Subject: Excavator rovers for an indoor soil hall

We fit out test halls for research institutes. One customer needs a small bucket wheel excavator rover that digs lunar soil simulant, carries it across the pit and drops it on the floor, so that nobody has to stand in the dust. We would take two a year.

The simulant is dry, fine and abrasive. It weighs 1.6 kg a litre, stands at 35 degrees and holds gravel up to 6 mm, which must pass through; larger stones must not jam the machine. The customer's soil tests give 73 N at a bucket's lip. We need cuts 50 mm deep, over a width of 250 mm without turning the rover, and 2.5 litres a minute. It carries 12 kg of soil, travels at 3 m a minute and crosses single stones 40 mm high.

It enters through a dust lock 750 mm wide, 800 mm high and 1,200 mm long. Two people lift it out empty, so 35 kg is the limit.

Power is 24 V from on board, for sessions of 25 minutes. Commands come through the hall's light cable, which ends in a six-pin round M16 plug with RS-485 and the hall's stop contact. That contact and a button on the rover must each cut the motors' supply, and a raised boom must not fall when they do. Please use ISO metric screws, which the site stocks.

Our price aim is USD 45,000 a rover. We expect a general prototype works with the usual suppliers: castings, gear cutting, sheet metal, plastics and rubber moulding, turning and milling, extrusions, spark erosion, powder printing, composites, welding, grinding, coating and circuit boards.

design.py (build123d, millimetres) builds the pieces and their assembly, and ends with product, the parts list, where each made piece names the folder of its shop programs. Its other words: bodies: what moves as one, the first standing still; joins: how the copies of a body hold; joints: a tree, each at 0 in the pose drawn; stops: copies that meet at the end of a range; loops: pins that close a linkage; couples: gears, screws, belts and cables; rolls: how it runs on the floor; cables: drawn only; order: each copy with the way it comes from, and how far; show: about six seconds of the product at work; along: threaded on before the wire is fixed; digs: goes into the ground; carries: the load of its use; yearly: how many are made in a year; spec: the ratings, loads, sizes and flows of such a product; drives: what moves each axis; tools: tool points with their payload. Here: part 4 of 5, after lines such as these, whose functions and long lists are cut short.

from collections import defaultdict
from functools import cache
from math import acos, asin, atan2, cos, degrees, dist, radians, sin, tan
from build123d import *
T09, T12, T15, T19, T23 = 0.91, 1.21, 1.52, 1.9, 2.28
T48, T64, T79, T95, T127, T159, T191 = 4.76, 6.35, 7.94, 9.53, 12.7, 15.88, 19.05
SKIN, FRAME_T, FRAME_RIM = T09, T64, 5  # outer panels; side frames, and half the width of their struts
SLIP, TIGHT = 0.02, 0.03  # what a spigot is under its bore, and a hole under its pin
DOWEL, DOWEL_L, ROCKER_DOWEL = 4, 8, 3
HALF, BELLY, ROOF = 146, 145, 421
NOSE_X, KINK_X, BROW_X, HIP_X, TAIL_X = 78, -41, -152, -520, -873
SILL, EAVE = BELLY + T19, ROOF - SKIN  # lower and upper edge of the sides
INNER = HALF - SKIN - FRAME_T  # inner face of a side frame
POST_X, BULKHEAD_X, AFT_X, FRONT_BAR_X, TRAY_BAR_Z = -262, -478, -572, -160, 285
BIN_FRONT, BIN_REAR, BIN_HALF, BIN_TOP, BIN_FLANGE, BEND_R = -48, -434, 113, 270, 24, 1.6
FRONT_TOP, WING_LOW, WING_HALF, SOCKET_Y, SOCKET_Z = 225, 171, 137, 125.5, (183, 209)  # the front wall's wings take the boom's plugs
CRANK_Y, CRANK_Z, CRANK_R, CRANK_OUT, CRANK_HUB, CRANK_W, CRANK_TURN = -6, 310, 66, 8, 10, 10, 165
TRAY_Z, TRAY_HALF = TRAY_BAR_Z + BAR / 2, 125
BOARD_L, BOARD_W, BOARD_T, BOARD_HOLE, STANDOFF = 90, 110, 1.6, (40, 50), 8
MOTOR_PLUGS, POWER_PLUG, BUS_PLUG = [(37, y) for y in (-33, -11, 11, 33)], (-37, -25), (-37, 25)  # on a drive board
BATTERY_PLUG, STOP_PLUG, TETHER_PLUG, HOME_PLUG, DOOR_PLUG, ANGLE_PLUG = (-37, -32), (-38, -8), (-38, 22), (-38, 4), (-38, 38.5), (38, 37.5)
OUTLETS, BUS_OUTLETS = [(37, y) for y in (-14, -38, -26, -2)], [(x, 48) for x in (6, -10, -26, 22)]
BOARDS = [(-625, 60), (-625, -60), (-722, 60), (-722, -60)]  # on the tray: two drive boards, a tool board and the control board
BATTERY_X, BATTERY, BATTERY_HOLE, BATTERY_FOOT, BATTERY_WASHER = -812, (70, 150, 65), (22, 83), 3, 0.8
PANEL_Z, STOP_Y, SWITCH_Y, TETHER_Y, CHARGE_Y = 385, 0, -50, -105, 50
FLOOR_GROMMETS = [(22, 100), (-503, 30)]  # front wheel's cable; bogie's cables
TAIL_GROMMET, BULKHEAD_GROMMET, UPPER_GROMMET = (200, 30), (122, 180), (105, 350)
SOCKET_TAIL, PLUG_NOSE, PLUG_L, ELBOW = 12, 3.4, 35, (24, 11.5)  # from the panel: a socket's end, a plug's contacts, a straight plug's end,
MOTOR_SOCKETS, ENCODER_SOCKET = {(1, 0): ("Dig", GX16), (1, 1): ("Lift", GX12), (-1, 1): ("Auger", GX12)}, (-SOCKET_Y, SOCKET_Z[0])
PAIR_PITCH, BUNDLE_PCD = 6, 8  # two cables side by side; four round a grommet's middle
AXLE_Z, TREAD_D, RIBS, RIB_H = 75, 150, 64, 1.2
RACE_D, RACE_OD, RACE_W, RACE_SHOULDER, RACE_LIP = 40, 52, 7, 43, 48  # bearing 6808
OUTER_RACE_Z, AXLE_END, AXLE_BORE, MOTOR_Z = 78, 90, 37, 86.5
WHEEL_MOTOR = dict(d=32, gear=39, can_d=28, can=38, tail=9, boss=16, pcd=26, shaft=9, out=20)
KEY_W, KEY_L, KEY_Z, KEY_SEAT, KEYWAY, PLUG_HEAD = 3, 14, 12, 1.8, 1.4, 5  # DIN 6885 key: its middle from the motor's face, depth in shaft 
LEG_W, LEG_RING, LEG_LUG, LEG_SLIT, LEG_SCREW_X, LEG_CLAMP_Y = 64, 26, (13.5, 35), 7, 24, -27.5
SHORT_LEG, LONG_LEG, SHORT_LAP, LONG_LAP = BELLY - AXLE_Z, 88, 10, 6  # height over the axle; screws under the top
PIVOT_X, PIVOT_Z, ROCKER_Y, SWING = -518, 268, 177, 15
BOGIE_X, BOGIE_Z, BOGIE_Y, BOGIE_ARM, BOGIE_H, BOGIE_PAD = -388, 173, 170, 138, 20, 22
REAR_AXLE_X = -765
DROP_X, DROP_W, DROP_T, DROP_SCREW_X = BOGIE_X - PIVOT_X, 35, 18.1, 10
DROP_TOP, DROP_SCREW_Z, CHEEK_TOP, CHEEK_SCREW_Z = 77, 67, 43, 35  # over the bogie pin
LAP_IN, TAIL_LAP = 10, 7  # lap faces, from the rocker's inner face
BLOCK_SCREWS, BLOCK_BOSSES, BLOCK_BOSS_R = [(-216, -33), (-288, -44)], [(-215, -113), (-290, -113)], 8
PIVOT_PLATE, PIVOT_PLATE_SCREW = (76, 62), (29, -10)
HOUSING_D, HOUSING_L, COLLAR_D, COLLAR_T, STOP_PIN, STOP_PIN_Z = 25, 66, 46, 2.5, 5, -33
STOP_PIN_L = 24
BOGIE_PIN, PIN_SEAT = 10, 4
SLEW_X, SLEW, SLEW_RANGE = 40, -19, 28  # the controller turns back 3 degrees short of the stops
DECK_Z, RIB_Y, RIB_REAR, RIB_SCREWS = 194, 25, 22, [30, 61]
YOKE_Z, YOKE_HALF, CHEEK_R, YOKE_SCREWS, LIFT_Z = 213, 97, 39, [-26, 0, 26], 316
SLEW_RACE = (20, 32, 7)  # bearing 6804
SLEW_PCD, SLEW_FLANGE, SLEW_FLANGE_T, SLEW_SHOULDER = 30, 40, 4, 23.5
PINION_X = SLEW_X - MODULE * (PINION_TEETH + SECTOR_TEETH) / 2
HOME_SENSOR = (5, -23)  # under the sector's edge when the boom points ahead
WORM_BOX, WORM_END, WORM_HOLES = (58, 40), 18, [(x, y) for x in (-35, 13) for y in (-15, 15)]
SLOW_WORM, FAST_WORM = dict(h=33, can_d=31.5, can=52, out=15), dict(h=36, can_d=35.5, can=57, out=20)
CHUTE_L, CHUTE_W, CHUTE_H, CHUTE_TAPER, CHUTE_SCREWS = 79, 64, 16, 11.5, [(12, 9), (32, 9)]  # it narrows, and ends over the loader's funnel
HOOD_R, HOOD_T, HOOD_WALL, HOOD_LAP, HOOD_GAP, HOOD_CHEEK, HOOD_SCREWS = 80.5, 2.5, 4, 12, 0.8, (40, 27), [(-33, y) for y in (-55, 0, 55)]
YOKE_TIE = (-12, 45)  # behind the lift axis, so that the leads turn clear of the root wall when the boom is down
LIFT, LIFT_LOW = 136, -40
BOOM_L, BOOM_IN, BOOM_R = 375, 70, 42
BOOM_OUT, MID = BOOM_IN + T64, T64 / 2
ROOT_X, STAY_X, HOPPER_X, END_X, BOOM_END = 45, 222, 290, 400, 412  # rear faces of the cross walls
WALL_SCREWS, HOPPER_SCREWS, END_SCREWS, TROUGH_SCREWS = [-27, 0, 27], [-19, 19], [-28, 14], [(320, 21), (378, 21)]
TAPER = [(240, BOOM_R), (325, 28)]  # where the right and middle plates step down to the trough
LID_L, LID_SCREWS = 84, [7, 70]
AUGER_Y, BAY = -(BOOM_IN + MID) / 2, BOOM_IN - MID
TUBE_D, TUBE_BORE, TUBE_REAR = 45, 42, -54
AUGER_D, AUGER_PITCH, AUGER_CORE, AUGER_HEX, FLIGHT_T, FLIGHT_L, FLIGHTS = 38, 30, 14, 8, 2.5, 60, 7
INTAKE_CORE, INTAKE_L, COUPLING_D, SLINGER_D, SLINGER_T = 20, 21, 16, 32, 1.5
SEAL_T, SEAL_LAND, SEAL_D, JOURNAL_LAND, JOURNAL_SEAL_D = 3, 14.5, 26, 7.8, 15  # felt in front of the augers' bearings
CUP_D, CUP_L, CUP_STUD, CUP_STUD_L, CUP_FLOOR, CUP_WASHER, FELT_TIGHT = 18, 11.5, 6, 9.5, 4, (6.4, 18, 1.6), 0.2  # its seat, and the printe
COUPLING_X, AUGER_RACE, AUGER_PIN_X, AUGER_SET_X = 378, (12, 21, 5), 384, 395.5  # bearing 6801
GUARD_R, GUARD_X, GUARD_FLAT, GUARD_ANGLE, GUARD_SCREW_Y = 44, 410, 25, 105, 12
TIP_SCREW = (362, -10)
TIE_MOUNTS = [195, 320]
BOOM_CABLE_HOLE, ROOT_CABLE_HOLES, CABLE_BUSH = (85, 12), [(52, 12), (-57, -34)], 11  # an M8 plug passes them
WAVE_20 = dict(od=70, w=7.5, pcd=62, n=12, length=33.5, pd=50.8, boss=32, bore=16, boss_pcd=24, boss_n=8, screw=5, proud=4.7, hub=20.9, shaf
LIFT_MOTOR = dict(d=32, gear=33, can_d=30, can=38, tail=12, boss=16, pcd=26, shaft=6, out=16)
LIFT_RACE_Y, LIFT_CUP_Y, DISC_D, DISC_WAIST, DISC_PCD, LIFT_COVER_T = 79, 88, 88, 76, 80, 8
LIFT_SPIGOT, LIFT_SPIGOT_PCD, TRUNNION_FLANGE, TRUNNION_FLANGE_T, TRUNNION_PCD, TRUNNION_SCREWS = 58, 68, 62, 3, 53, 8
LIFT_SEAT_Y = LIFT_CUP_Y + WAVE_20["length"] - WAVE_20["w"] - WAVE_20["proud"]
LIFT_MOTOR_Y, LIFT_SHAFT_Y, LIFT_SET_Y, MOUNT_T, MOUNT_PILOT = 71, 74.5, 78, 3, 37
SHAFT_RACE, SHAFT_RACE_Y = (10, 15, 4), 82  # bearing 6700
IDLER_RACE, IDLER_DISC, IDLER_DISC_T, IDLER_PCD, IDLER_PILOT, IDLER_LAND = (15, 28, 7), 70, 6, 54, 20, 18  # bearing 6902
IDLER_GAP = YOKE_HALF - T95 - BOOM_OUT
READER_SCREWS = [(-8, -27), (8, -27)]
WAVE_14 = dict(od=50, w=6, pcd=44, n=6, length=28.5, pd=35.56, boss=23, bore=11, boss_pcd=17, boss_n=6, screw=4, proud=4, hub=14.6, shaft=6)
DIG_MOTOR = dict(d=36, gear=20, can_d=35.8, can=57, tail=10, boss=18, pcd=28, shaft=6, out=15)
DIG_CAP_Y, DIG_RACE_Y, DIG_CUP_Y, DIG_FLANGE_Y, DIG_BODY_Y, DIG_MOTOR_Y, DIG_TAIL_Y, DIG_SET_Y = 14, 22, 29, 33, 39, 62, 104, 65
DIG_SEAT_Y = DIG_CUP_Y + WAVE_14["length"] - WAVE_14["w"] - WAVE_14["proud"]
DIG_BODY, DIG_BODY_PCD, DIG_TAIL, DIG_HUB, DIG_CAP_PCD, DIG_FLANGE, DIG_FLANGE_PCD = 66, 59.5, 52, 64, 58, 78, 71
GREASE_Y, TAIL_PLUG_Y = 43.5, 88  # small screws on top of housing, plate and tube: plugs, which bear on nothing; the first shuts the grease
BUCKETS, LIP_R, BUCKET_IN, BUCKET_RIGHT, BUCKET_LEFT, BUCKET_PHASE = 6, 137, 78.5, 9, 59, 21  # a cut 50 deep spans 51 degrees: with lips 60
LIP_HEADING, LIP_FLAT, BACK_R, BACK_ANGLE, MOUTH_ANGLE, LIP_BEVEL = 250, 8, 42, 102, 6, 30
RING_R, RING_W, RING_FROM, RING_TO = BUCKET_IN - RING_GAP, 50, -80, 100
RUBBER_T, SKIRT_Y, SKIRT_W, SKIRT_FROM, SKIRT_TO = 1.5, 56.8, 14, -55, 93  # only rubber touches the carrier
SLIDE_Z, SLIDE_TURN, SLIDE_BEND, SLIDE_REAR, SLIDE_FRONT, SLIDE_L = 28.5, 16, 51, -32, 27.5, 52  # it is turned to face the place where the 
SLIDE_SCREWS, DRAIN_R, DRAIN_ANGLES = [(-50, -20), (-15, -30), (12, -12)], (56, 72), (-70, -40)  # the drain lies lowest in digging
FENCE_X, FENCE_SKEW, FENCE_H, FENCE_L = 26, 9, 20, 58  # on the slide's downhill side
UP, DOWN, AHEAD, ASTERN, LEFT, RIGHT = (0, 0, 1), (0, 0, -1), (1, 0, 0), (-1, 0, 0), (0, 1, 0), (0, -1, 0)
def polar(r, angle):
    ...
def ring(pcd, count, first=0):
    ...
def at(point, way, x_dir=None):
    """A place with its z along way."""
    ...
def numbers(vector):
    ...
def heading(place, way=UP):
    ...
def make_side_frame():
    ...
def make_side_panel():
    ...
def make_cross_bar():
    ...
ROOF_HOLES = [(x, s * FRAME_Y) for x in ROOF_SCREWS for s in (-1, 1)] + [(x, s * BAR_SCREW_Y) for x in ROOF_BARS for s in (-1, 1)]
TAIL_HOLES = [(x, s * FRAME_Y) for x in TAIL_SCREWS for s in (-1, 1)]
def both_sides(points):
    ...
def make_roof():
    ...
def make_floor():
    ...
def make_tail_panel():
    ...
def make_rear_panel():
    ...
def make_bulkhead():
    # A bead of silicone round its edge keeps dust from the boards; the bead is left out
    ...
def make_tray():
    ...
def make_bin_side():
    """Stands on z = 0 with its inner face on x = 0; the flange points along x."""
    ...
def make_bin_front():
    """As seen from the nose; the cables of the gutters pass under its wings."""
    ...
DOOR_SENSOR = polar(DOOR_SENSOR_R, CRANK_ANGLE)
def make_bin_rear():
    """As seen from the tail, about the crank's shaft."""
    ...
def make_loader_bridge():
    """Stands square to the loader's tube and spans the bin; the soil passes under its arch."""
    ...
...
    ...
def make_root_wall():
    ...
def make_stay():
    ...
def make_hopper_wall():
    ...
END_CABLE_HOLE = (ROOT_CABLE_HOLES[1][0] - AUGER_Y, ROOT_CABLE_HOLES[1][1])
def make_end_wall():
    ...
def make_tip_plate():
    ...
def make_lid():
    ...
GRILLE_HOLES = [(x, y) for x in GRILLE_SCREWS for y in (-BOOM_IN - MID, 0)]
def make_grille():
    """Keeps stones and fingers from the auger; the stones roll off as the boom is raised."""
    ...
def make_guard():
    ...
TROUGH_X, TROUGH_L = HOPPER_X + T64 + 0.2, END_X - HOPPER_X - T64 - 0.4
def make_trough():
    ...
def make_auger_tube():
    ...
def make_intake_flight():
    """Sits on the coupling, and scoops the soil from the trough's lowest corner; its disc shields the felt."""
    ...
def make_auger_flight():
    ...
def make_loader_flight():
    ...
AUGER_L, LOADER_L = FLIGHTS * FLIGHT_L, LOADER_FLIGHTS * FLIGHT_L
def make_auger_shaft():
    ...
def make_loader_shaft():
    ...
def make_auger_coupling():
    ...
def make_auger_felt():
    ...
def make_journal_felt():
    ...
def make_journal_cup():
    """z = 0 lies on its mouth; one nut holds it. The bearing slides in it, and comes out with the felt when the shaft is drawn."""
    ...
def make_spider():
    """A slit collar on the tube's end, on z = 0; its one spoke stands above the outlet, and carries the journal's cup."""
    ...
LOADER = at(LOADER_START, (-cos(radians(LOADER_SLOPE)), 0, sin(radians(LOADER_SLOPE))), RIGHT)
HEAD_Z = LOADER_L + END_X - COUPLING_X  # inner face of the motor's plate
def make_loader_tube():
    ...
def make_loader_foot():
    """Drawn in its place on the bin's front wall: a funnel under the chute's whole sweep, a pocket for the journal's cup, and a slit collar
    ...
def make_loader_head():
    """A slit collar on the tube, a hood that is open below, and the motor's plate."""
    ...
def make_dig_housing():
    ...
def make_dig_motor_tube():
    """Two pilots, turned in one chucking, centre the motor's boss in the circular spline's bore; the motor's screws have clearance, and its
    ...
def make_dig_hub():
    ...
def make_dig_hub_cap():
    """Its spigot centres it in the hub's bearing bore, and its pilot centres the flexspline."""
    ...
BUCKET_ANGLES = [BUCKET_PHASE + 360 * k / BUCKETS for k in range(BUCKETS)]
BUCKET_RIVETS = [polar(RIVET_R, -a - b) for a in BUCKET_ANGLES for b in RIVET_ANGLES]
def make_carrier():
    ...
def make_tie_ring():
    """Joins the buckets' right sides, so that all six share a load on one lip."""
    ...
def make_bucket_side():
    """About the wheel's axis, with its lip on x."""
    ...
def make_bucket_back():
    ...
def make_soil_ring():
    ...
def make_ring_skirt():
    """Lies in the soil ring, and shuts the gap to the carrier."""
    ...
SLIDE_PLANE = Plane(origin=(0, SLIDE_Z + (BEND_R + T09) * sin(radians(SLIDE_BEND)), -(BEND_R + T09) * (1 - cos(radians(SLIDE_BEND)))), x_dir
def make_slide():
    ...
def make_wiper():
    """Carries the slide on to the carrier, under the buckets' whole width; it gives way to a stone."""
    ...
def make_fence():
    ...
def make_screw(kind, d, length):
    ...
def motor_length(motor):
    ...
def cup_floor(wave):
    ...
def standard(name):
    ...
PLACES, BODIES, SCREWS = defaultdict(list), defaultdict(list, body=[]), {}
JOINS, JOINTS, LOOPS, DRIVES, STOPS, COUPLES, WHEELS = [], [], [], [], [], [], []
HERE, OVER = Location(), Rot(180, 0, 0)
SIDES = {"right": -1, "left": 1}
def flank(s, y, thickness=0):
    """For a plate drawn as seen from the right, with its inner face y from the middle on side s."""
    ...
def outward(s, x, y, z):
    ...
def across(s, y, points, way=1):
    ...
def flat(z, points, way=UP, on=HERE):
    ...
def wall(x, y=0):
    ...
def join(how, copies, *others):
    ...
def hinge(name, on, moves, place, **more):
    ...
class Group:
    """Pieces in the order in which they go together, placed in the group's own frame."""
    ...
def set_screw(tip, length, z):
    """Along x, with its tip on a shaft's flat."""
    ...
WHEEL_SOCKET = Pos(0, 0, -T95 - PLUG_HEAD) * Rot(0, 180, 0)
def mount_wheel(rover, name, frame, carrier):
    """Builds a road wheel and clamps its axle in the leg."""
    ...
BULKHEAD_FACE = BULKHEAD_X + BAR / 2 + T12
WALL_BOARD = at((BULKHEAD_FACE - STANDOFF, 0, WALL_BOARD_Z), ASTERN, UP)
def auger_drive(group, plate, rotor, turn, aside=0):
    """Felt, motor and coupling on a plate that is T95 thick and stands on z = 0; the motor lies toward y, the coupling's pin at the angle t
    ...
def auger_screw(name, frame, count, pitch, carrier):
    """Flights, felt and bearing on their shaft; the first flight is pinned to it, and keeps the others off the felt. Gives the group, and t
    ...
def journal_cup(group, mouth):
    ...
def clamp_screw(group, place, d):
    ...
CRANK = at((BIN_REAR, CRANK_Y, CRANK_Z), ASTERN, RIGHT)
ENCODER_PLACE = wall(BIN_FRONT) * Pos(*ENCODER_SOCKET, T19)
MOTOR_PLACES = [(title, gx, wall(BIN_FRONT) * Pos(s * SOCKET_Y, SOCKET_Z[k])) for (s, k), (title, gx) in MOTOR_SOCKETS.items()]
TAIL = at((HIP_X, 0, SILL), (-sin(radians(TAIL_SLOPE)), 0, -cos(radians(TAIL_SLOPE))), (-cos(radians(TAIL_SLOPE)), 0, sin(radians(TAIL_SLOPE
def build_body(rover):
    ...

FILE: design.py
def build_suspension(rover, side, s):
    rocker_name, bogie_name, hand = f"{side} rocker", f"{side} bogie", side.capitalize()
    pivot = Group(f"{side} pivot", outward(s, PIVOT_X, HALF, PIVOT_Z))
    housing = pivot.put("Pivot housing")
    join("press", [pivot.put("Rocker bush", Pos(0, 0, COLLAR_T)), pivot.put("Rocker bush", Pos(0, 0, -HOUSING_L) * OVER, DOWN)], housing)
    pivot.put("Pivot plate")
    stub = pivot.put("Stub shaft", body=rocker_name)
    pivot.put("Circlip", Pos(0, 0, -HOUSING_L - 2.05), DOWN, body=rocker_name)
    stop = pivot.put("Stop pin", at((-STOP_PIN_L / 2, 0, STOP_PIN_Z), AHEAD), AHEAD, body=rocker_name)
    join("press", stop, stub)
    rover.take(pivot, (0, s, 0))
    rover.screws("sunk", 4, 12, flat(T48, [(-x, PIVOT_PLATE_SCREW[1]) for x in (-PIVOT_PLATE_SCREW[0], PIVOT_PLATE_SCREW[0])], on=pivot.frame))

    bogie = Group(bogie_name, outward(s, BOGIE_X, BOGIE_Y, BOGIE_Z), bogie_name)
    beam = bogie.put("Bogie")
    join("press", [bogie.put("Bogie bush", Pos(0, 0, T159)), bogie.put("Bogie bush", OVER, DOWN)], beam)
    legs = bogie.put("Long leg", [Pos(a * s * BOGIE_ARM, AXLE_Z - BOGIE_Z) for a in (-1, 1)], DOWN)
    bogie.screws("cap", 4, 16, flat(T159, BOGIE_LEG_SCREWS))

    lap = ROCKER_Y + LAP_IN - BOGIE_Y
    fork = Group(f"{side} fork", bogie.frame, rocker_name)
    block = fork.put("Drop block", Pos(0, 0, lap - DROP_T))
    cheek_holes = [(a * DROP_SCREW_X, CHEEK_SCREW_Z) for a in (-1, 1)]
    fork.put("Bogie cheek", Pos(0, 0, lap - DROP_T) * Rot(0, 180, 0), DOWN)
    fork.screws("sunk", 4, 16, flat(lap - DROP_T - T95, cheek_holes, DOWN))
    fork.put("Bogie pin", Pos(0, 0, lap - DROP_T - PIN_SEAT))
    fork.take(bogie)
    fork.put("Bogie cheek", Pos(0, 0, lap))
    fork.screws("sunk", 4, 16, flat(lap + T95, cheek_holes))
    fork.screws("sunk", 4, 12, flat(lap + T95, [(0, 0)]))

    rocker, face, out = Group(rocker_name, Pos(PIVOT_X, 0, PIVOT_Z), rocker_name), ROCKER_Y + T159, (0, s, 0)
    arm = rocker.put(f"{hand} rocker", flank(s, ROCKER_Y))
    rocker.put(f"{hand} end block", flank(s, ROCKER_Y), out)
    rocker.screws("sunk", 4, 16, across(s, face, BLOCK_SCREWS))
    rocker.screws("sunk", 4, 10, across(s, face, BLOCK_BOSSES))
    rear = outward(s, REAR_AXLE_X, ROCKER_Y + LAP_IN + T95, AXLE_Z)
    legs.append(rocker.put("Short leg", rocker.frame.inverse() * rear * Pos(0, 0, -T95), out))
    rocker.screws("cap", 4, 16, across(s, ROCKER_Y + LAP_IN + T95, REAR_LEG_SCREWS))
    rocker.take(fork, (0, -s, 0))
    rocker.screws("sunk", 4, 20, across(s, face, DROP_SCREWS))
    rover.take(rocker, out)
    rover.screws("cap", 4, 10, flat(face - 4 - HALF, STUB_SCREWS, on=pivot.frame), rocker_name)
    join("press", rover.put("Rocker dowel", flat(face - HALF - 14.4, STUB_DOWELS, on=pivot.frame), out, body=rocker_name), arm)

    front = outward(s, 0, HALF, AXLE_Z)
    legs.insert(0, rover.put("Short leg", front * Pos(0, 0, -T95), DOWN))
    rover.screws("cap", 4, 16, across(s, HALF - T95, [(a * LEG_SCREW_X, BELLY - SHORT_LAP) for a in (-1, 1)], -1))
    seats = [(front, "body"), *[(outward(s, BOGIE_X + a * BOGIE_ARM, BOGIE_Y + T95, AXLE_Z), bogie_name) for a in (1, -1)], (rear, rocker_name)]
    hinge(rocker_name, "body", rocker_name, at((PIVOT_X, s * ROCKER_Y, PIVOT_Z), LEFT), range=[-SWING, SWING])
    hinge(bogie_name, rocker_name, bogie_name, at((BOGIE_X, s * BOGIE_Y, BOGIE_Z), LEFT), range=[-SWING, SWING])
    STOPS.extend({"joint": joint, "at": end, "between": pair} for joint, pair in ((rocker_name, [stop, housing]), (bogie_name, [beam, block])) for end in (-SWING, SWING))
    for k, (leg_copy, (frame, carrier)) in enumerate(zip(legs, seats), 1):
        join("clamp", leg_copy, mount_wheel(rover, f"{side} wheel {k}", frame, carrier))


YOKE = Pos(SLEW_X, 0, 0) * Rot(0, 0, SLEW)
BOOM = YOKE * Pos(0, 0, LIFT_Z) * Rot(0, -LIFT, 0)
LIFT_AXIS, DIG_AXIS = outward(1, 0, 0, 0), at((BOOM_L, 0, 0), LEFT, AHEAD)


def soil_slide():
    """What stands still inside the bucket wheel. The rubbers are stuck on with contact adhesive, and peel off when worn."""
    slide = Group("slide", BOOM * Pos(BOOM_L, 0, 0) * flank(1, MID) * Rot(0, 0, SLIDE_TURN), "boom")
    curled = lambda r, angle, z: Rot(0, 0, angle - SLIDE_TURN) * at((r, 0, z), ASTERN, LEFT)
    sheet = slide.put("Slide")
    shell = slide.put("Soil ring", curled(RING_R, RING_FROM, -T09 - RING_W / 2), DOWN)
    fence = slide.put("Fence", SLIDE_PLANE.location * Pos(FENCE_X, 0, 0) * Rot(0, 0, FENCE_SKEW) * at((0, 0, 0), AHEAD, LEFT), ASTERN)
    join("weld", [shell, fence], sheet)
    join("glue", slide.put("Ring skirt", curled(RING_R - T12, SKIRT_FROM, MID - SKIRT_Y + SKIRT_W / 2), DOWN), shell)
    join("glue", slide.put("Wiper", SLIDE_PLANE.location, ASTERN), sheet)
    return slide


def auger_bay():
    """The middle and right plates, with the auger between them."""
    core = Group("boom", BOOM, "boom")
    core.put("Middle plate", flank(1, MID))
    core.put("Stay", wall(STAY_X))
    root = core.put("Root wall", wall(ROOT_X), ASTERN)
    join("press", core.put("Cable bush", flat(0, ROOT_CABLE_HOLES, DOWN, wall(ROOT_X)), ASTERN), root)
    core.screws("cap", 3, 16, [at((ROOT_X, 0, z), ASTERN) for z in WALL_SCREWS])
    hopper = core.put("Hopper wall", wall(HOPPER_X, AUGER_Y), RIGHT)

    head, upright = Group("auger drive", BOOM * wall(END_X, AUGER_Y), "boom"), Rot(0, 0, 90)
    end = head.put("End wall")
    join("press", head.put("Cable bush", Pos(*END_CABLE_HOLE, T95)), end)
    head.bearing(6801, Pos(0, 0, SEAL_T), "auger", "boom", DOWN)
    coupling = auger_drive(head, end, "auger", 90, aside=60)
    head.put("Intake flight", Pos(0, 0, COUPLING_X - END_X) * upright, DOWN, body="auger")
    core.take(head, RIGHT)
    core.screws("sunk", 3, 12, across(1, MID, HOPPER_HOLES + END_HOLES))
    core.put("Right plate", flank(-1, BOOM_IN), RIGHT)
    core.screws("sunk", 4, 12, across(-1, BOOM_OUT, RIGHT_WALL_HOLES))
    core.screws("sunk", 3, 12, across(-1, BOOM_OUT, HOPPER_HOLES))
    core.put("Trough", Pos(TROUGH_X, AUGER_Y, 0), DOWN)
    for s, y in ((-1, BOOM_OUT), (1, MID)):
        core.screws("sunk", 3, 12, across(s, y, TROUGH_SCREWS))
        core.put("Nut M3", across(s, y - T64 - T12, TROUGH_SCREWS, -1), (0, -s, 0), 10)
    core.put("Tip plate", flank(-1, BOOM_OUT), RIGHT)
    core.screws("sunk", 3, 16, across(-1, BOOM_OUT + T48, END_HOLES))
    core.screws("sunk", 4, 10, across(-1, BOOM_OUT + T48, [TIP_SCREW]))
    core.put("Guard", Pos(GUARD_X - GUARD_FLAT, AUGER_Y, -GUARD_R - T12), DOWN)
    core.screws("button", 3, 6, flat(-GUARD_R - T12, [(END_X + T95 / 2, AUGER_Y + s * GUARD_SCREW_Y) for s in (-1, 1)], DOWN))
    pipe = core.put("Auger tube", wall(TUBE_REAR, AUGER_Y), ASTERN, 360)
    join("glue", pipe, root, hopper)

    auger, felt = auger_screw("auger", BOOM * wall(COUPLING_X - AUGER_L, AUGER_Y) * upright, FLIGHTS, AUGER_PITCH, "boom")
    core.take(auger, ASTERN, 460)
    join("press", core.put("Auger pin", Pos(AUGER_PIN_X, AUGER_Y, -INTAKE_CORE / 2), body="auger"), coupling)
    collar = Group("spider", BOOM * wall(TUBE_REAR, AUGER_Y), "boom")
    spider = collar.put("Spider")
    join("clamp", spider, pipe)
    join("press", felt, journal_cup(collar, Pos(0, 0, CUP_L)))
    clamp_screw(collar, HERE, TUBE_D)
    core.take(collar, ASTERN)
    lid = Pos(TAPER[0][0], 0, TAPER[0][1]) * Rot(0, TAPER_ANGLE, 0)
    core.put("Lid", lid)
    core.screws("button", 3, 6, flat(T12, [(x, y) for x in LID_SCREWS for y in (-BOOM_IN - MID, 0)], on=lid))
    core.put("Grille", Pos(0, 0, TAPER[1][1]))
    core.screws("button", 3, 6, flat(TAPER[1][1] + T09, GRILLE_HOLES))
    core.take(soil_slide(), LEFT)
    core.screws("button", 3, 6, across(1, MID + T09, [(BOOM_L + x, z) for x, z in SLIDE_SCREWS]))
    hinge("auger", "boom", "auger", auger.frame)
    return core


def bucket(k, angle):
    group = Group(f"bucket {k}", BOOM * Pos(BOOM_L, 0, 0) * flank(1, BUCKET_LEFT) * Rot(0, 0, angle), "bucket wheel")
    width = BUCKET_LEFT - BUCKET_RIGHT
    back = group.put("Bucket back", at((LIP_R, 0, width / 2), (*polar(1, LIP_HEADING - 90), 0), (*polar(1, LIP_HEADING), 0)))
    join("weld", [group.put("Bucket side", HERE, DOWN), group.put("Bucket side", Pos(0, 0, width - T19))], back)
    return group


def flex_cup(group, title, wave, cup_y, length, body):
    """Screws the flexspline's floor down, under its washer."""
    cup = group.put(f"{title} flexspline", Pos(0, 0, cup_y + wave["length"] - wave["w"] - wave["proud"]), body=body)
    group.put(f"{title} cup washer", Pos(0, 0, cup_y + cup_floor(wave)), body=body)
    group.screws("cap", wave["screw"], length, flat(cup_y + cup_floor(wave) + T15, ring(wave["boss_pcd"], wave["boss_n"])), body)
    return cup


def dig_drive():
    wheel = Group("bucket wheel", BOOM * DIG_AXIS, "bucket wheel")
    wheel.put("Carrier", Pos(0, 0, DIG_FLANGE_Y - T19))
    for k, angle in enumerate(BUCKET_ANGLES, 1):
        wheel.take(bucket(k, angle), DOWN)
    wheel.put("Bucket rivet", flat(BUCKET_LEFT + T19, BUCKET_RIVETS))
    wheel.put("Tie ring", Pos(0, 0, BUCKET_RIGHT - T15), DOWN)
    wheel.put("Ring rivet", flat(BUCKET_RIGHT - T15, BUCKET_RIVETS, DOWN), DOWN)
    wheel.put("Dig hub")
    wheel.screws("button", 3, 6, flat(DIG_FLANGE_Y - T19, ring(DIG_FLANGE_PCD, 6), DOWN))
    for k in (1, 0):
        wheel.bearing(6808, Pos(0, 0, DIG_RACE_Y + k * RACE_W), "boom", "bucket wheel", DOWN)

    drive = Group("dig drive", wheel.frame, "boom")
    drive.put("Dig housing")
    drive.screws("set", 4, 6, [at((0, -DIG_BODY / 2, GREASE_Y), RIGHT)])
    drive.take(wheel, DOWN)
    drive.put("Snap ring", Pos(0, 0, DIG_RACE_Y - 1.05), DOWN)
    drive.put("Dig hub cap", HERE, DOWN, body="bucket wheel")
    drive.screws("sunk", 3, 14, flat(DIG_CAP_Y, ring(DIG_CAP_PCD, 6, 30), DOWN), "bucket wheel")
    cup = flex_cup(drive, "Dig", WAVE_14, DIG_CUP_Y, 12, "bucket wheel")
    drive.put("Dig circular spline", Pos(0, 0, DIG_SEAT_Y))
    drive.screws("cap", 3, 10, flat(DIG_SEAT_Y + WAVE_14["w"], ring(WAVE_14["pcd"], WAVE_14["n"])))

    cartridge = Group("dig motor", wheel.frame, "boom")
    cartridge.put("Dig motor tube")
    motor = cartridge.motor("Dig", Pos(0, 0, DIG_MOTOR_Y) * OVER, "dig rotor", UP)
    cartridge.screws("button", 3, 8, flat(DIG_MOTOR_Y - 3, ring(DIG_MOTOR["pcd"], 4, 45), DOWN))
    cartridge.screws("set", 4, 4, [at((0, -DIG_TAIL / 2, TAIL_PLUG_Y), RIGHT)])
    plug = cartridge.put("Dig wave generator", Pos(0, 0, DIG_SEAT_Y), DOWN, body="dig rotor")
    cartridge.screws("set", 3, 4, [set_screw(DIG_MOTOR["shaft"] / 2 - 0.5, 4, DIG_SEAT_Y + WAVE_14["w"] + WAVE_14["proud"] / 2)], "dig rotor")
    for name in ("bucket wheel", "dig rotor"):
        hinge(name, "boom", name, wheel.frame * OVER)
    COUPLES.append({"follows": "dig rotor", "drive": "bucket wheel", "ratio": -100, "between": [plug, cup], "unit": True})
    DRIVES.append({"joint": "bucket wheel", "by": motor, "rated": 10, "peak": 23, "speed": 120})
    return drive, cartridge


def left_arm():
    """The left plate, with the lift motor at its root and the bucket wheel at its tip."""
    arm = Group("left arm", BOOM, "boom")
    plate = arm.put("Left plate", flank(1, BOOM_IN, T64))
    join("press", arm.put("Cable bush", across(1, BOOM_OUT, [BOOM_CABLE_HOLE]), LEFT), plate)
    drive, cartridge = dig_drive()
    arm.take(drive, RIGHT)
    arm.screws("sunk", 3, 12, flat(BOOM_OUT, ring(DIG_BODY_PCD, 6, 30), on=DIG_AXIS))
    arm.take(cartridge, LEFT)
    arm.screws("set", 5, 8, [DIG_AXIS * set_screw((WAVE_14["od"] - SLIP) / 2, 8, DIG_SET_Y)])
    arm.screws("set", 3, 4, [Pos(BOOM_L, BOOM_IN + T64 / 2, BOOM_R)])
    arm.put("Lift trunnion", LIFT_AXIS * Pos(0, 0, BOOM_IN), RIGHT)
    unit = Group("lift motor", BOOM * LIFT_AXIS, "boom")
    unit.put("Lift motor plate", Pos(0, 0, LIFT_MOTOR_Y))
    motor = unit.motor("Lift", Pos(0, 0, LIFT_MOTOR_Y), "lift rotor")
    unit.screws("sunk", 3, 8, flat(LIFT_MOTOR_Y + MOUNT_T, ring(LIFT_MOTOR["pcd"], 4, 45)))
    unit.put("Lift shaft", Pos(0, 0, LIFT_SHAFT_Y), body="lift rotor")
    unit.screws("set", 4, 4, [set_screw(LIFT_MOTOR["shaft"] / 2 - 0.5, 4, LIFT_SET_Y)], "lift rotor")
    unit.bearing(6700, Pos(0, 0, SHAFT_RACE_Y), "lift rotor", "boom")
    arm.take(unit, RIGHT)
    arm.screws("cap", 4, 12, flat(MOUNT_FLANGE_Y, ring(TRUNNION_PCD, TRUNNION_SCREWS), DOWN, LIFT_AXIS))
    DRIVES.append({"joint": "lift", "by": motor, "rated": 52, "peak": 100, "speed": 5, "brake": True})
    return arm


def lift_gear(arm):
    """The left cheek with the strain wave set, put on the boom's trunnion."""
    gear = Group("lift gear", YOKE * outward(1, 0, 0, LIFT_Z), "yoke")
    gear.put("Left cheek", Pos(0, 0, YOKE_HALF - T95))
    gear.put("Lift housing", Pos(0, 0, YOKE_HALF))
    gear.screws("cap", 4, 16, flat(YOKE_HALF - T95, ring(LIFT_SPIGOT_PCD, 6, 15), DOWN))
    gear.bearing(6808, Pos(0, 0, LIFT_RACE_Y), "boom", "yoke", DOWN)
    arm.take(gear, LEFT)
    arm.frame = BOOM * LIFT_AXIS
    cup = flex_cup(arm, "Lift", WAVE_20, LIFT_CUP_Y, 16, "boom")
    plug = arm.put("Lift wave generator", Pos(0, 0, LIFT_SEAT_Y), body="lift rotor")
    arm.screws("set", 3, 6, [set_screw((WAVE_20["shaft"] - SLIP) / 2 - 0.5, 6, LIFT_SEAT_Y + WAVE_20["w"] + WAVE_20["proud"] / 2)], "lift rotor")
    arm.frame, arm.body, face = gear.frame, "yoke", LIFT_SEAT_Y + WAVE_20["w"]
    arm.put("Lift circular spline", Pos(0, 0, LIFT_SEAT_Y))
    arm.screws("cap", 3, 12, flat(face, ring(WAVE_20["pcd"], WAVE_20["n"])))
    arm.put("Lift cover", Pos(0, 0, face))
    arm.screws("cap", 3, 10, flat(face + LIFT_COVER_T - 3.2, ring(DISC_PCD, 4, 45)))
    hinge("lift rotor", "boom", "lift rotor", BOOM * LIFT_AXIS * OVER)
    COUPLES.append({"follows": "lift rotor", "drive": "lift", "ratio": -101, "between": [plug, cup], "unit": True})


def excavator():
    hinge("slew", "body", "yoke", Pos(SLEW_X, 0, YOKE_Z), range=[-SLEW_RANGE - SLEW, SLEW_RANGE - SLEW])
    hinge("lift", "yoke", "boom", BOOM * LIFT_AXIS * OVER, range=[LIFT_LOW - LIFT, 0])
    boom = auger_bay()
    boom.take(left_arm(), LEFT)
    boom.screws("sunk", 4, 12, across(1, BOOM_OUT, WALL_HOLES))
    join("glue", boom.put("Tie mount", [outward(1, x, BOOM_OUT, 0) for x in TIE_MOUNTS], LEFT), "Left plate-1")
    idler = outward(-1, 0, BOOM_OUT, 0)
    trunnion = boom.put("Idler trunnion", idler, RIGHT)
    boom.screws("sunk", 4, 12, flat(IDLER_DISC_T, ring(IDLER_PCD, 4, 45), on=idler))
    join("glue", boom.put("Encoder ring", idler * Pos(0, 0, IDLER_DISC_T), RIGHT), trunnion)
    cheek = Group("right cheek", YOKE * outward(-1, 0, YOKE_HALF - T95, LIFT_Z), "yoke")
    cheek.put("Right cheek")
    cheek.bearing(6902, HERE, "boom", "yoke", DOWN)
    cheek.put("Encoder head", Pos(0, 0, -3), DOWN)
    cheek.screws("button", 3, 8, flat(-3, READER_SCREWS, DOWN))
    boom.take(cheek, RIGHT)
    boom.put("Idler collar", idler * Pos(0, 0, IDLER_GAP + IDLER_RACE[2]), RIGHT)
    boom.put("Trunnion nut", idler * Pos(0, 0, IDLER_NUT_Z), RIGHT)
    lift_gear(boom)

    base = Group("yoke base", YOKE, "yoke")
    plate = base.put("Yoke base", Pos(0, 0, YOKE_Z))
    join("press", base.put("Dowel", flat(YOKE_TOP - DOWEL_L / 2, CHEEK_DOWELS)), plate)
    base.put("Slew shaft", Pos(0, 0, YOKE_TOP))
    base.put("Sector", Pos(0, 0, YOKE_Z - T79) * Rot(0, 0, 180), DOWN)
    base.screws("cap", 4, 20, flat(YOKE_TOP + SLEW_FLANGE_T, ring(SLEW_PCD, 4, 45)))
    join("glue", base.put("Tie mount", Pos(*YOKE_TIE, YOKE_TOP)), plate)
    base.put("Gear hood")
    base.screws("button", 3, 8, flat(YOKE_TOP + HOOD_T, HOOD_SCREWS))
    base.put("Chute", CHUTE)
    for s, side in CHUTE_SIDES.items():
        base.screws("button", 3, 8, [CHUTE * side * place for place in across(s, HOOD_T, CHUTE_SCREWS)])
        base.put("Nut M3", [CHUTE * side * place for place in across(s, -T12, CHUTE_SCREWS, -1)], heading(CHUTE * side, (0, -s, 0)), 10)
    boom.frame = YOKE
    boom.take(base, DOWN)
    boom.screws("cap", 5, 20, flat(YOKE_Z, both_sides([(x, CHEEK_Y) for x in YOKE_SCREWS]), DOWN))
    boom.put("Slew spacer", Pos(0, 0, DECK_Z + T95), DOWN)
    return boom


def build_rover():
    rover = Group("rover")
    build_body(rover)
    rover.put("Cross tube", at((PIVOT_X, -INNER, PIVOT_Z), LEFT), UP, 180)
    for side, s in SIDES.items():
        build_suspension(rover, side, s)
    tail = Group("tail", TAIL)
    tail.put("Tail panel")
    tail.put("Tail grommet", flat(SKIN, both_sides([TAIL_GROMMET])))
    rover.take(tail, heading(TAIL), 40)
    rover.screws("button", 3, 6, flat(SKIN, TAIL_HOLES, on=TAIL))
    rover.put("Roof", Pos(0, 0, EAVE))
    rover.screws("button", 3, 6, flat(ROOF, ROOF_HOLES))
    rover.take(excavator(), UP, 300)
    rover.put("Slew sleeve", Pos(SLEW_X, 0, SILL + SLEW_RACE[2]), DOWN, body="yoke")
    join("press", rover.bearing(6804, Pos(SLEW_X, 0, SILL), "yoke", "body", DOWN)[1], "Keel-1")
    rover.put("Slew washer", Pos(SLEW_X, 0, SILL - T48), DOWN, body="yoke")
    rover.screws("cap", 6, 16, [at((SLEW_X, 0, SILL - T48), DOWN)], "yoke")
    rover.put("Straight plug", ENCODER_PLACE, AHEAD, 25)
    for title, _, place in MOTOR_PLACES:
        rover.put(f"{title} plug", place, AHEAD, 15)
    return rover.steps


ORDER = build_rover()


# A tie behind each plug and grommet takes the cable's pull, and others hold it to links and frame; ties are left out

CABLES, RISER_X = [], -550
BOARD_FACES = [Pos(x, y, TRAY_Z + STANDOFF + BOARD_T) for x, y in BOARDS] + [WALL_BOARD * Pos(0, 0, BOARD_T)]
TOOLS, CONTROL, SECOND_TOOLS = 2, 3, 4
BLACK_LEAD, RED_LEAD = "black rubber", "#8c1c22 plastic"


def cable(d, finish, *runs):
    """runs: (body, frame, points in that frame). A point's three further numbers give the cable's way there."""
    stations = [(body, (frame * Pos(tuple(p)[:3])).position, tuple(p)[3:] and Vector(heading(frame, p[3:]))) for body, frame, points in runs for p in points]
    legs = [(b[1] - a[1]).normalized() for a, b in zip(stations, stations[1:])]
    ways = [a + b for a, b in zip(legs[:1] + legs, legs + legs[-1:])]
    CABLES.append({"d": d, "finish": finish, "through": [[body, numbers(point), numbers((given or way).normalized())] for (body, point, given), way in zip(stations, ways)]})


def pad(board, plug):
    return (BOARD_FACES[board] * Pos(plug)).position


def plug_in(board, plug, start, height=42):
    """Arches from the side of the point start down to a board's plug."""
    end, up = pad(board, plug), Vector(heading(BOARD_FACES[board]))
    aside = Vector(start) - end
    return [end + (aside - up * aside.dot(up)).normalized() * 16 + up * height, end + up * (height - 18), end]


def riser(y, board, plug, height=42):
    """Up behind the cross tube and over the tray's edge."""
    level = pad(0, (0, 0)).Z + height
    far = [(RISER_X - 22, y, level)] * (board > 1)
    return [(RISER_X, y, 265), (RISER_X, y, level - 20), *far, *plug_in(board, plug, (RISER_X, y), height)]


def gutter(s, k):
    """Between bin and side frame, and through the bulkhead; k counts round the grommet."""
    y, z, _ = Vector(BULKHEAD_GROMMET) + Vector(polar(BUNDLE_PCD / 2, 90 * k))
    return [(x, s * y, z) for x in (-200, BIN_REAR, BULKHEAD_FACE, BULKHEAD_X - 8)] + [(PIVOT_X - 10, s * (y - 8), z + 25)]


def wheel_cables(side, s):
    """Each lead is tied along its links, and then hangs in a bight across the belly that is a fifth longer than its widest span."""
    board, plugs, bogie = int(s < 0), MOTOR_PLUGS[::-s], f"{side} bogie"
    (front_x, front_y), (rear_x, rear_y) = FLOOR_GROMMETS
    axles = [("body", outward(s, 0, HALF, AXLE_Z)), *[(bogie, outward(s, BOGIE_X + a * BOGIE_ARM, BOGIE_Y + T95, AXLE_Z)) for a in (1, -1)], (f"{side} rocker", outward(s, REAR_AXLE_X, ROCKER_Y + LAP_IN + T95, AXLE_Z))]
    for body, frame in axles:
        cable(4, BLACK_LEAD, (body, frame, [(0, 0, MOTOR_Z - motor_length(WHEEL_MOTOR)), (0, 0, SOCKET_TAIL - T95 - PLUG_HEAD)]))
    outlets = [(body, frame * WHEEL_SOCKET, [(0, 0, -PLUG_NOSE), (0, 3, ELBOW[1] - 4), *[(0, ELBOW[0] + y, ELBOW[1]) for y in (-8, 3)]]) for body, frame in axles]
    handed = lambda *points: [(x, s * y, z) for x, y, z in points]
    lanes = [BOARDS[board][1] + plug[1] for plug in plugs]
    cable(4, BLACK_LEAD, outlets[0], ("body", HERE, [*handed((front_x, front_y, 132), (front_x, front_y, SILL), (front_x, front_y, 158), (4, 118, 170), (-35, 127, 162), (-70, 127, 162)), *gutter(s, 3), *riser(lanes[0], board, plugs[0])]))
    along = [[(BOGIE_X + 112, 163, 146), (BOGIE_X, 165, 155), (BOGIE_X - 92, 165, 150), (BOGIE_X - 108, 160, 118)], []]
    bights = [[(-505, 108, 76), (-510, 50, 82)], [(-575, 100, 112), (-545, 42, 104)]]
    for k, a in ((1, 1), (2, -1)):
        x = rear_x + a * PAIR_PITCH / 2
        cable(4, BLACK_LEAD, outlets[k], (bogie, HERE, handed(*along[k - 1])),
              ("body", HERE, [*handed(*bights[k - 1], (x, rear_y, 128), (x, rear_y, SILL), (x, rear_y, 160)), (x - 25, (s * rear_y + lanes[k]) / 2, 205), *riser(lanes[k], board, plugs[k])]))
    tail = [(TAIL * Pos(TAIL_GROMMET[0], s * TAIL_GROMMET[1] * heading(TAIL, LEFT)[1], z)).position for z in (16, SKIN, -10)]
    cable(4, BLACK_LEAD, outlets[3], (f"{side} rocker", HERE, handed((REAR_AXLE_X + 8, 172, 135), (REAR_AXLE_X + 25, 168, 162))),
          ("body", HERE, [*handed((-745, 105, 112), (-735, 40, 128)), *tail, (-640, s * 25, 240), (-570, lanes[3], 240), *riser(lanes[3], board, plugs[3])]))


def boom_cables():
    """The boom's leads pass over and in front of the lift motor to a tie on the yoke's base: stowed, the boom draws them furthest, and lowering it slackens them.
    From a tie behind each cheek they hang in a loop to their plugs, a fifth longer than the widest span of the slew."""
    def connector_ends(s, k):
        """Along x: the socket's tail, the plug's contacts and its outlet."""
        if (s, k) in MOTOR_SOCKETS:
            gx = MOTOR_SOCKETS[s, k][1]
            return [BIN_FRONT + x for x in (-gx["back"], 1, 1 + gx["plug"])]
        return [BIN_FRONT + T19 + x for x in (-SOCKET_TAIL, -PLUG_NOSE, PLUG_L)]

    def to_plug(s, k):
        y, z, (_, contacts, face) = SOCKET_Y, SOCKET_Z[k], connector_ends(s, k)
        bight = (YOKE.inverse() * Pos(52 - 6 * k, s * (y + 2), z + 8)).position if s > 0 else (25, s * y, z + 8)
        return (("yoke", YOKE, [(-CHEEK_R - 4, s * (YOKE_HALF - 12), YOKE_TOP + 7 + 5 * k), (-CHEEK_R - 5, s * (YOKE_HALF + 4), YOKE_TOP + 7 + 5 * k)]),
                ("yoke", YOKE, [bight]) if s > 0 else ("body", HERE, [bight]), ("body", HERE, [(x, s * y, z) for x in (face + 4, face, contacts)]))

    def from_socket(s, k):
        y, z, tail = SOCKET_Y, SOCKET_Z[k], connector_ends(s, k)[0]
        return [(tail, s * y, z), (tail - 15, s * y, z), *gutter(s, k)]

    def over_motor(y):
        return ("boom", BOOM, [(18, y, -22, -0.77, 0, -0.64)]), ("yoke", YOKE, [(YOKE_TIE[0] + 12, y, YOKE_TOP + 16, -0.5, 0, -0.87), (YOKE_TIE[0] - 4, y, YOKE_TOP + 11)])

    (hole_x, hole_z), (left_y, left_z), (right_y, right_z), lane = BOOM_CABLE_HOLE, *ROOT_CABLE_HOLES, YOKE_TIE[1]
    end, tie = DIG_MOTOR_Y + motor_length(DIG_MOTOR), BOOM_OUT + 5
    cable(4, BLACK_LEAD, ("boom", BOOM, [(BOOM_L - 6, end, 0), (BOOM_L - 6, end + 3, 0), (BOOM_L - 19, end + 15, 0), (BOOM_L - 32, end, 0), (BOOM_L - 34, tie + 14, 0), *[(x + a, tie, 0) for x in TIE_MOUNTS[::-1] for a in (6, -6)],
                                         (hole_x + 20, tie + 10, hole_z), (hole_x, BOOM_OUT + 1, hole_z), (hole_x, BOOM_IN - 3, hole_z), (hole_x - 12, left_y + 3, left_z), (ROOT_X + 14, left_y, left_z), (ROOT_X - 4, left_y, left_z)]),
          *over_motor(lane + 5), ("yoke", YOKE, [(-33, lane + 16, YOKE_TOP + 8)]), *to_plug(1, 0))
    cable(4, BLACK_LEAD, ("body", HERE, from_socket(1, 0) + riser(117, TOOLS, MOTOR_PLUGS[1], 50)))
    brake = LIFT_MOTOR_Y - motor_length(LIFT_MOTOR) + LIFT_MOTOR["tail"] / 2
    cable(4, RED_LEAD, ("boom", BOOM, [(LIFT_MOTOR["can_d"] / 2 - 1.5, brake, 0), (20, brake + 1, 0), (31, brake + 16, 0), (31, lane - 14, -6)]), *over_motor(lane), ("yoke", YOKE, [(-35, lane + 12, YOKE_TOP + 12)]), *to_plug(1, 1))
    run = from_socket(1, 1) + riser(110, TOOLS, MOTOR_PLUGS[2], 56)
    cable(4, RED_LEAD, ("body", HERE, run))
    cable(3, RED_LEAD, ("body", HERE, [run[-4], *plug_in(TOOLS, MOTOR_PLUGS[3], run[-4], 44)]))
    can_x, can_z = END_X + T95 + FAST_WORM["h"] / 2, WORM_BOX[0] - WORM_END + FAST_WORM["can"]
    cable(4, RED_LEAD, ("boom", BOOM, [(can_x + 10, AUGER_Y, can_z), (can_x + 10, AUGER_Y - 2, can_z + 6), (can_x + 6, AUGER_Y - 16, can_z + 13), (can_x, -65, can_z - 6), (can_x + 4, -64, -16),
                                       *[(x, right_y, right_z) for x in (END_X + 14, END_X - 8)], (ROOT_X + 20, right_y, right_z), (ROOT_X - 2, right_y, right_z), (ROOT_X - 12, right_y + 16, right_z), (ROOT_X - 8, 10, -22), (32, lane - 14, -15)]),
          *over_motor(lane - 5), ("yoke", YOKE, [(-32, 18, YOKE_TOP + 9), (-28, -30, YOKE_TOP + 9), (-32, -68, YOKE_TOP + 12)]), *to_plug(-1, 1))
    cable(4, RED_LEAD, ("body", HERE, from_socket(-1, 1) + riser(-104, TOOLS, MOTOR_PLUGS[0], 62)))
    cable(3, BLACK_LEAD, ("yoke", YOKE, [(0, T95 + 1.6 - YOKE_HALF, LIFT_Z - 31), (0, T95 + 1.8 - YOKE_HALF, LIFT_Z - 46), (-14, -83, 240)]), *to_plug(-1, 0))
    cable(3, BLACK_LEAD, ("body", HERE, from_socket(-1, 0) + riser(-117, CONTROL, ANGLE_PLUG, 50)))


def worm_lead(frame, motor):
    """Out of the end of a worm gear motor's can."""
    return [(frame * Pos(WORM_END - WORM_BOX[0] - motor["can"] - out, 0, 10 - motor["h"] / 2)).position for out in (0, 8)]

def body_cables():
    def upper(k):
        y, z, _ = Vector(UPPER_GROMMET) + Vector(polar(BUNDLE_PCD / 2, 120 * k))
        return [(BULKHEAD_FACE + x, y, z) for x in (14, 0, -14)]

    cable(4, RED_LEAD, ("body", HERE, [*worm_lead(Pos(PINION_X, 0, DECK_Z) * Rot(0, 0, -90), SLOW_WORM), (-28, 114, 168), (-40, 119, 160), (-70, 119, 162), *gutter(1, 2),
                                       (RISER_X + 10, 100, 265), (RISER_X + 14, 70, 350), *plug_in(SECOND_TOOLS, MOTOR_PLUGS[2], (0, 70, 350), 40)]))
    cable(4, RED_LEAD, ("body", HERE, [*worm_lead(LOADER * Pos(0, 0, HEAD_Z + T95) * OVER, FAST_WORM), (-380, 112, 370), *upper(1), (-515, 70, 372), *plug_in(SECOND_TOOLS, MOTOR_PLUGS[0], (0, 70, 372), 48)]))
    cable(4, RED_LEAD, ("body", HERE, [*worm_lead(CRANK, SLOW_WORM), (-436, 106, 332), *upper(2), (-503, 82, 362), *plug_in(SECOND_TOOLS, MOTOR_PLUGS[3], (0, 82, 362), 32)]))
    sensor = [(CRANK * Pos(*DOOR_SENSOR, CRANK_OUT - 31 - out)).position for out in (0, 6)]
    cable(3, BLACK_LEAD, ("body", HERE, [*sensor, (-398, 14, 342), (-415, 95, 346), *upper(0), (-560, 100, 385), *plug_in(CONTROL, DOOR_PLUG, (-560, 100), 68)]))
    x, y = HOME_SENSOR
    cable(3, BLACK_LEAD, ("body", HERE, [(x, y, YOKE_Z - T79 - 31), (x, y - 1, 170), (x - 2, y - 12, 162), (-20, -100, 164), (-40, -119, 160), (-70, -119, 162), *gutter(-1, 2), *riser(-110, CONTROL, HOME_PLUG, 56)]))
    for k, board in enumerate((0, 1, TOOLS, SECOND_TOOLS)):
        for d, finish, source, sink, height in ((5, RED_LEAD, OUTLETS[k], POWER_PLUG, 76 + 6 * k), (3, BLACK_LEAD, BUS_OUTLETS[k], BUS_PLUG, 34 if board != SECOND_TOOLS else 62)):
            cable(d, finish, ("body", HERE, plug_in(CONTROL, source, pad(board, sink), height)[::-1] + plug_in(board, sink, pad(CONTROL, source) + (0, 0, 90), height if board != SECOND_TOOLS else 40)))
    top, (x, y) = TRAY_Z + T15 + BATTERY[2], BATTERY_PLUG
    cable(3.5, RED_LEAD, ("body", HERE, [(BATTERY_X, SWITCH_Y, top), (BATTERY_X, SWITCH_Y, top + 8), (BATTERY_X - 14, SWITCH_Y, PANEL_Z - 8), (TAIL_X + 18, SWITCH_Y, PANEL_Z - 8)]))
    cable(3.5, RED_LEAD, ("body", HERE, [(TAIL_X + 18, SWITCH_Y, PANEL_Z + 8), (BATTERY_X, SWITCH_Y - 12, PANEL_Z + 8), *plug_in(CONTROL, (x, y - 2.5), (BATTERY_X, SWITCH_Y), 80)]))
    cable(3.5, BLACK_LEAD, ("body", HERE, [(BATTERY_X + 15, -65, top), (BATTERY_X + 15, -65, top + 6), *plug_in(CONTROL, (x, y + 2.5), (BATTERY_X, -65), 74)]))
    cable(3.5, BLACK_LEAD, ("body", HERE, [(TAIL_X - SKIN + 13, CHARGE_Y, PANEL_Z), (BATTERY_X - 14, CHARGE_Y, PANEL_Z), (BATTERY_X, CHARGE_Y, top + 8), (BATTERY_X, CHARGE_Y, top)]))
    for y, depth, plug in ((STOP_Y, 30, STOP_PLUG), (TETHER_Y, 12, TETHER_PLUG)):
        x = TAIL_X - SKIN + depth
        cable(4, BLACK_LEAD, ("body", HERE, [(x, y, PANEL_Z), (x + 15, y, PANEL_Z), *plug_in(CONTROL, plug, (x, y), 86 if y else 80)]))


for hand, sign in SIDES.items():
    wheel_cables(hand, sign)
boom_cables()
body_cables()


def copies(piece, shape):
    return [place * shape for place in PLACES[piece]]


if __name__ == "__main__":
    assembly = Compound(children=[
        *copies("Keel", make_keel()),  # Keel
        *copies("Rib", make_rib()),  # Rib
        *copies("Countersunk screw M4x16", make_screw("sunk", 4, 16)),  # Countersunk screw M4x16
        *copies("Pilot tube", make_pilot_tube()),  # Pilot tube
        *copies("Slew motor", standard("Slew motor")),  # Slew motor
        *copies("Slew motor shaft", standard("Slew motor shaft")),  # Slew motor shaft
        *copies("Pinion", make_pinion()),  # Pinion
        *copies("Set screw M4x6", make_screw("set", 4, 6)),  # Set screw M4x6
        *copies("Deck", make_deck()),  # Deck
        *copies("Slew stop", standard("Slew stop")),  # Slew stop
        *copies("Home sensor", standard("Home sensor")),  # Home sensor
        *copies("Panel nut M8", standard("Panel nut M8")),  # Panel nut M8
        *copies("Bearing 6804 inner", standard("Bearing 6804 inner")),  # Bearing 6804 inner
        *copies("Bearing 6804 outer", standard("Bearing 6804 outer")),  # Bearing 6804 outer
        *copies("Side frame", make_side_frame()),  # Side frame
        *copies("Dowel", standard("Dowel")),  # Dowel
        *copies("Side panel", make_side_panel()),  # Side panel
        *copies("Button screw M3x6", make_screw("button", 3, 6)),  # Button screw M3x6
        *copies("Button screw M4x6", make_screw("button", 4, 6)),  # Button screw M4x6
        *copies("Button screw M4x20", make_screw("button", 4, 20)),  # Button screw M4x20
        *copies("Right bracket", make_right_bracket()),  # Right bracket
        *copies("Countersunk screw M4x25", make_screw("sunk", 4, 25)),  # Countersunk screw M4x25
        *copies("Countersunk screw M5x14", make_screw("sunk", 5, 14)),  # Countersunk screw M5x14
        *copies("Left bracket", make_left_bracket()),  # Left bracket
        *copies("Tray", make_tray()),  # Tray
        *copies("Standoff", standard("Standoff")),  # Standoff
        *copies("Cross bar", make_cross_bar()),  # Cross bar
        *copies("Button screw M3x8", make_screw("button", 3, 8)),  # Button screw M3x8
        *copies("Drive board", make_drive_board()),  # Drive board
        *copies("Tool board", make_tool_board()),  # Tool board
        *copies("Control board", make_control_board()),  # Control board
        *copies("Battery", standard("Battery")),  # Battery
        *copies("Nylon washer", standard("Nylon washer")),  # Nylon washer
        *copies("Cap screw M4x10", make_screw("cap", 4, 10)),  # Cap screw M4x10
        *copies("Nut M4", standard("Nut M4")),  # Nut M4
        *copies("Bulkhead", make_bulkhead()),  # Bulkhead
        *copies("Bulkhead grommet", standard("Bulkhead grommet")),  # Bulkhead grommet
        *copies("Upper grommet", standard("Upper grommet")),  # Upper grommet
        *copies("Rear panel", make_rear_panel()),  # Rear panel
        *copies("Stop button", standard("Stop button")),  # Stop button
        *copies("Panel nut", standard("Panel nut")),  # Panel nut
        *copies("Tether socket", standard("Tether socket")),  # Tether socket
        *copies("Main switch", standard("Main switch")),  # Main switch
        *copies("Switch nut", standard("Switch nut")),  # Switch nut
        *copies("Charge socket", standard("Charge socket")),  # Charge socket
        *copies("Floor", make_floor()),  # Floor
        *copies("Bin side", make_bin_side()),  # Bin side
        *copies("Bin rear", make_bin_rear()),  # Bin rear
        *copies("Loader bridge", make_loader_bridge()),  # Loader bridge
        *copies("Bin front", make_bin_front()),  # Bin front
        *copies("Lead socket", standard("Lead socket")),  # Lead socket
        *copies("Socket nut", standard("Socket nut")),  # Socket nut
        *copies("Dig socket", standard("Dig socket")),  # Dig socket
        *copies("Lift socket", standard("Lift socket")),  # Lift socket
        *copies("Auger socket", standard("Auger socket")),  # Auger socket
        *copies("GX16 nut", standard("GX16 nut")),  # GX16 nut
        *copies("GX12 nut", standard("GX12 nut")),  # GX12 nut
        *copies("Loader foot", make_loader_foot()),  # Loader foot
        *copies("Journal cup", make_journal_cup()),  # Journal cup
        *copies("Cup washer", standard("Cup washer")),  # Cup washer
        *copies("Cup nut", standard("Cup nut")),  # Cup nut
        *copies("Button screw M3x10", make_screw("button", 3, 10)),  # Button screw M3x10
        *copies("Nut M3", standard("Nut M3")),  # Nut M3
        *copies("Loader tube", make_loader_tube()),  # Loader tube
        *copies("Loader shaft", make_loader_shaft()),  # Loader shaft
        *copies("Loader flight", make_loader_flight()),  # Loader flight
        *copies("Flight pin", standard("Flight pin")),  # Flight pin
        *copies("Journal felt", make_journal_felt()),  # Journal felt
        *copies("Bearing 686 inner", standard("Bearing 686 inner")),  # Bearing 686 inner
        *copies("Bearing 686 outer", standard("Bearing 686 outer")),  # Bearing 686 outer
        *copies("Loader head", make_loader_head()),  # Loader head
        *copies("Cap screw M3x12", make_screw("cap", 3, 12)),  # Cap screw M3x12
        *copies("Auger felt", make_auger_felt()),  # Auger felt
        *copies("Auger motor", standard("Auger motor")),  # Auger motor
        *copies("Auger motor shaft", standard("Auger motor shaft")),  # Auger motor shaft
        *copies("Auger coupling", make_auger_coupling()),  # Auger coupling
        *copies("Set screw M4x5", make_screw("set", 4, 5)),  # Set screw M4x5
        *copies("Auger pin", standard("Auger pin")),  # Auger pin
        *copies("Bin seal", standard("Bin seal")),  # Bin seal
        *copies("Door motor", standard("Door motor")),  # Door motor
        *copies("Door motor shaft", standard("Door motor shaft")),  # Door motor shaft
        *copies("Button screw M4x8", make_screw("button", 4, 8)),  # Button screw M4x8
        *copies("Door crank", make_door_crank()),  # Door crank
        *copies("Bin rivet", standard("Bin rivet")),  # Bin rivet
        *copies("Floor grommet", standard("Floor grommet")),  # Floor grommet
        *copies("Bogie grommet", standard("Bogie grommet")),  # Bogie grommet
        *copies("Door", make_door()),  # Door
        *copies("Door channel", make_door_channel()),  # Door channel
        *copies("Door rib", make_door_rib()),  # Door rib
        *copies("Lap strip", make_lap_strip()),  # Lap strip
        *copies("Door lug", make_door_lug()),  # Door lug
        *copies("Hinge leaf", standard("Hinge leaf")),  # Hinge leaf
        *copies("Door leaf", standard("Door leaf")),  # Door leaf
        *copies("Door rivet", standard("Door rivet")),  # Door rivet
        *copies("Hinge rivet", standard("Hinge rivet")),  # Hinge rivet
        *copies("Door link", make_door_link()),  # Door link
        *copies("Link bush", standard("Link bush")),  # Link bush
        *copies("Link spacer", make_link_spacer()),  # Link spacer
        *copies("Shoulder screw", standard("Shoulder screw")),  # Shoulder screw
        *copies("Cross tube", make_cross_tube()),  # Cross tube
        *copies("Pivot housing", make_pivot_housing()),  # Pivot housing
        *copies("Rocker bush", standard("Rocker bush")),  # Rocker bush
        *copies("Pivot plate", make_pivot_plate()),  # Pivot plate
        *copies("Stub shaft", make_stub_shaft()),  # Stub shaft
        *copies("Circlip", standard("Circlip")),  # Circlip
        *copies("Stop pin", standard("Stop pin")),  # Stop pin
        *copies("Countersunk screw M4x12", make_screw("sunk", 4, 12)),  # Countersunk screw M4x12
        *copies("Bogie", make_bogie()),  # Bogie
        *copies("Bogie bush", standard("Bogie bush")),  # Bogie bush
        *copies("Long leg", make_long_leg()),  # Long leg
        *copies("Cap screw M4x16", make_screw("cap", 4, 16)),  # Cap screw M4x16
        *copies("Drop block", make_drop_block()),  # Drop block
        *copies("Bogie cheek", make_bogie_cheek()),  # Bogie cheek
        *copies("Bogie pin", make_bogie_pin()),  # Bogie pin
        *copies("Right rocker", make_right_rocker()),  # Right rocker
        *copies("Right end block", make_right_end_block()),  # Right end block
        *copies("Countersunk screw M4x10", make_screw("sunk", 4, 10)),  # Countersunk screw M4x10
        *copies("Short leg", make_short_leg()),  # Short leg
        *copies("Countersunk screw M4x20", make_screw("sunk", 4, 20)),  # Countersunk screw M4x20
        *copies("Rocker dowel", standard("Rocker dowel")),  # Rocker dowel
        *copies("Axle", make_axle()),  # Axle
        *copies("Wheel motor", standard("Wheel motor")),  # Wheel motor
        *copies("Wheel motor shaft", standard("Wheel motor shaft")),  # Wheel motor shaft
        *copies("Countersunk screw M3x8", make_screw("sunk", 3, 8)),  # Countersunk screw M3x8
        *copies("Axle plug", standard("Axle plug")),  # Axle plug
        *copies("Key", standard("Key")),  # Key
        *copies("Bearing 6808 inner", standard("Bearing 6808 inner")),  # Bearing 6808 inner
        *copies("Bearing 6808 outer", standard("Bearing 6808 outer")),  # Bearing 6808 outer
        *copies("Bearing spacer", make_bearing_spacer()),  # Bearing spacer
        *copies("Wheel hub", make_wheel_hub()),  # Wheel hub
        *copies("Set screw M4x4", make_screw("set", 4, 4)),  # Set screw M4x4
        *copies("Drum cover", make_drum_cover()),  # Drum cover
        *copies("Felt ring", make_felt_ring()),  # Felt ring
        *copies("Seal sleeve", make_seal_sleeve()),  # Seal sleeve
        *copies("Drum", make_drum()),  # Drum
        *copies("Tread", make_tread()),  # Tread
        *copies("Hub cap", make_hub_cap()),  # Hub cap
        *copies("Cap screw M4x25", make_screw("cap", 4, 25)),  # Cap screw M4x25
        *copies("Angled plug", standard("Angled plug")),  # Angled plug
        *copies("Left rocker", make_left_rocker()),  # Left rocker
        *copies("Left end block", make_left_end_block()),  # Left end block
        *copies("Tail panel", make_tail_panel()),  # Tail panel
        *copies("Tail grommet", standard("Tail grommet")),  # Tail grommet
        *copies("Roof", make_roof()),  # Roof
        *copies("Middle plate", make_middle_plate()),  # Middle plate
        *copies("Slide", make_slide()),  # Slide
        *copies("Soil ring", make_soil_ring()),  # Soil ring
        *copies("Fence", make_fence()),  # Fence
        *copies("Ring skirt", make_ring_skirt()),  # Ring skirt
        *copies("Wiper", make_wiper()),  # Wiper
        *copies("Stay", make_stay()),  # Stay
        *copies("Root wall", make_root_wall()),  # Root wall
        *copies("Cable bush", standard("Cable bush")),  # Cable bush
        *copies("Cap screw M3x16", make_screw("cap", 3, 16)),  # Cap screw M3x16
        *copies("Hopper wall", make_hopper_wall()),  # Hopper wall
        *copies("End wall", make_end_wall()),  # End wall
        *copies("Bearing 6801 inner", standard("Bearing 6801 inner")),  # Bearing 6801 inner
        *copies("Bearing 6801 outer", standard("Bearing 6801 outer")),  # Bearing 6801 outer
        *copies("Intake flight", make_intake_flight()),  # Intake flight
        *copies("Countersunk screw M3x12", make_screw("sunk", 3, 12)),  # Countersunk screw M3x12
        *copies("Right plate", make_right_plate()),  # Right plate
        *copies("Trough", make_trough()),  # Trough
        *copies("Tip plate", make_tip_plate()),  # Tip plate
        *copies("Countersunk screw M3x16", make_screw("sunk", 3, 16)),  # Countersunk screw M3x16
        *copies("Guard", make_guard()),  # Guard
        *copies("Auger tube", make_auger_tube()),  # Auger tube
        *copies("Auger shaft", make_auger_shaft()),  # Auger shaft
        *copies("Auger flight", make_auger_flight()),  # Auger flight
        *copies("Spider", make_spider()),  # Spider
        *copies("Lid", make_lid()),  # Lid
        *copies("Grille", make_grille()),  # Grille
        *copies("Left plate", make_left_plate()),  # Left plate
        *copies("Carrier", make_carrier()),  # Carrier
        *copies("Bucket back", make_bucket_back()),  # Bucket back
        *copies("Bucket side", make_bucket_side()),  # Bucket side
        *copies("Bucket rivet", standard("Bucket rivet")),  # Bucket rivet
        *copies("Tie ring", make_tie_ring()),  # Tie ring
        *copies("Ring rivet", standard("Ring rivet")),  # Ring rivet
        *copies("Dig hub", make_dig_hub()),  # Dig hub
        *copies("Dig housing", make_dig_housing()),  # Dig housing
        *copies("Snap ring", standard("Snap ring")),  # Snap ring
        *copies("Dig hub cap", make_dig_hub_cap()),  # Dig hub cap
        *copies("Countersunk screw M3x14", make_screw("sunk", 3, 14)),  # Countersunk screw M3x14
        *copies("Dig flexspline", standard("Dig flexspline")),  # Dig flexspline
        *copies("Dig cup washer", make_dig_cup_washer()),  # Dig cup washer
        *copies("Cap screw M4x12", make_screw("cap", 4, 12)),  # Cap screw M4x12
        *copies("Dig circular spline", standard("Dig circular spline")),  # Dig circular spline
        *copies("Cap screw M3x10", make_screw("cap", 3, 10)),  # Cap screw M3x10
        *copies("Dig motor tube", make_dig_motor_tube()),  # Dig motor tube
        *copies("Dig motor", standard("Dig motor")),  # Dig motor
        *copies("Dig motor shaft", standard("Dig motor shaft")),  # Dig motor shaft
        *copies("Dig wave generator", standard("Dig wave generator")),  # Dig wave generator
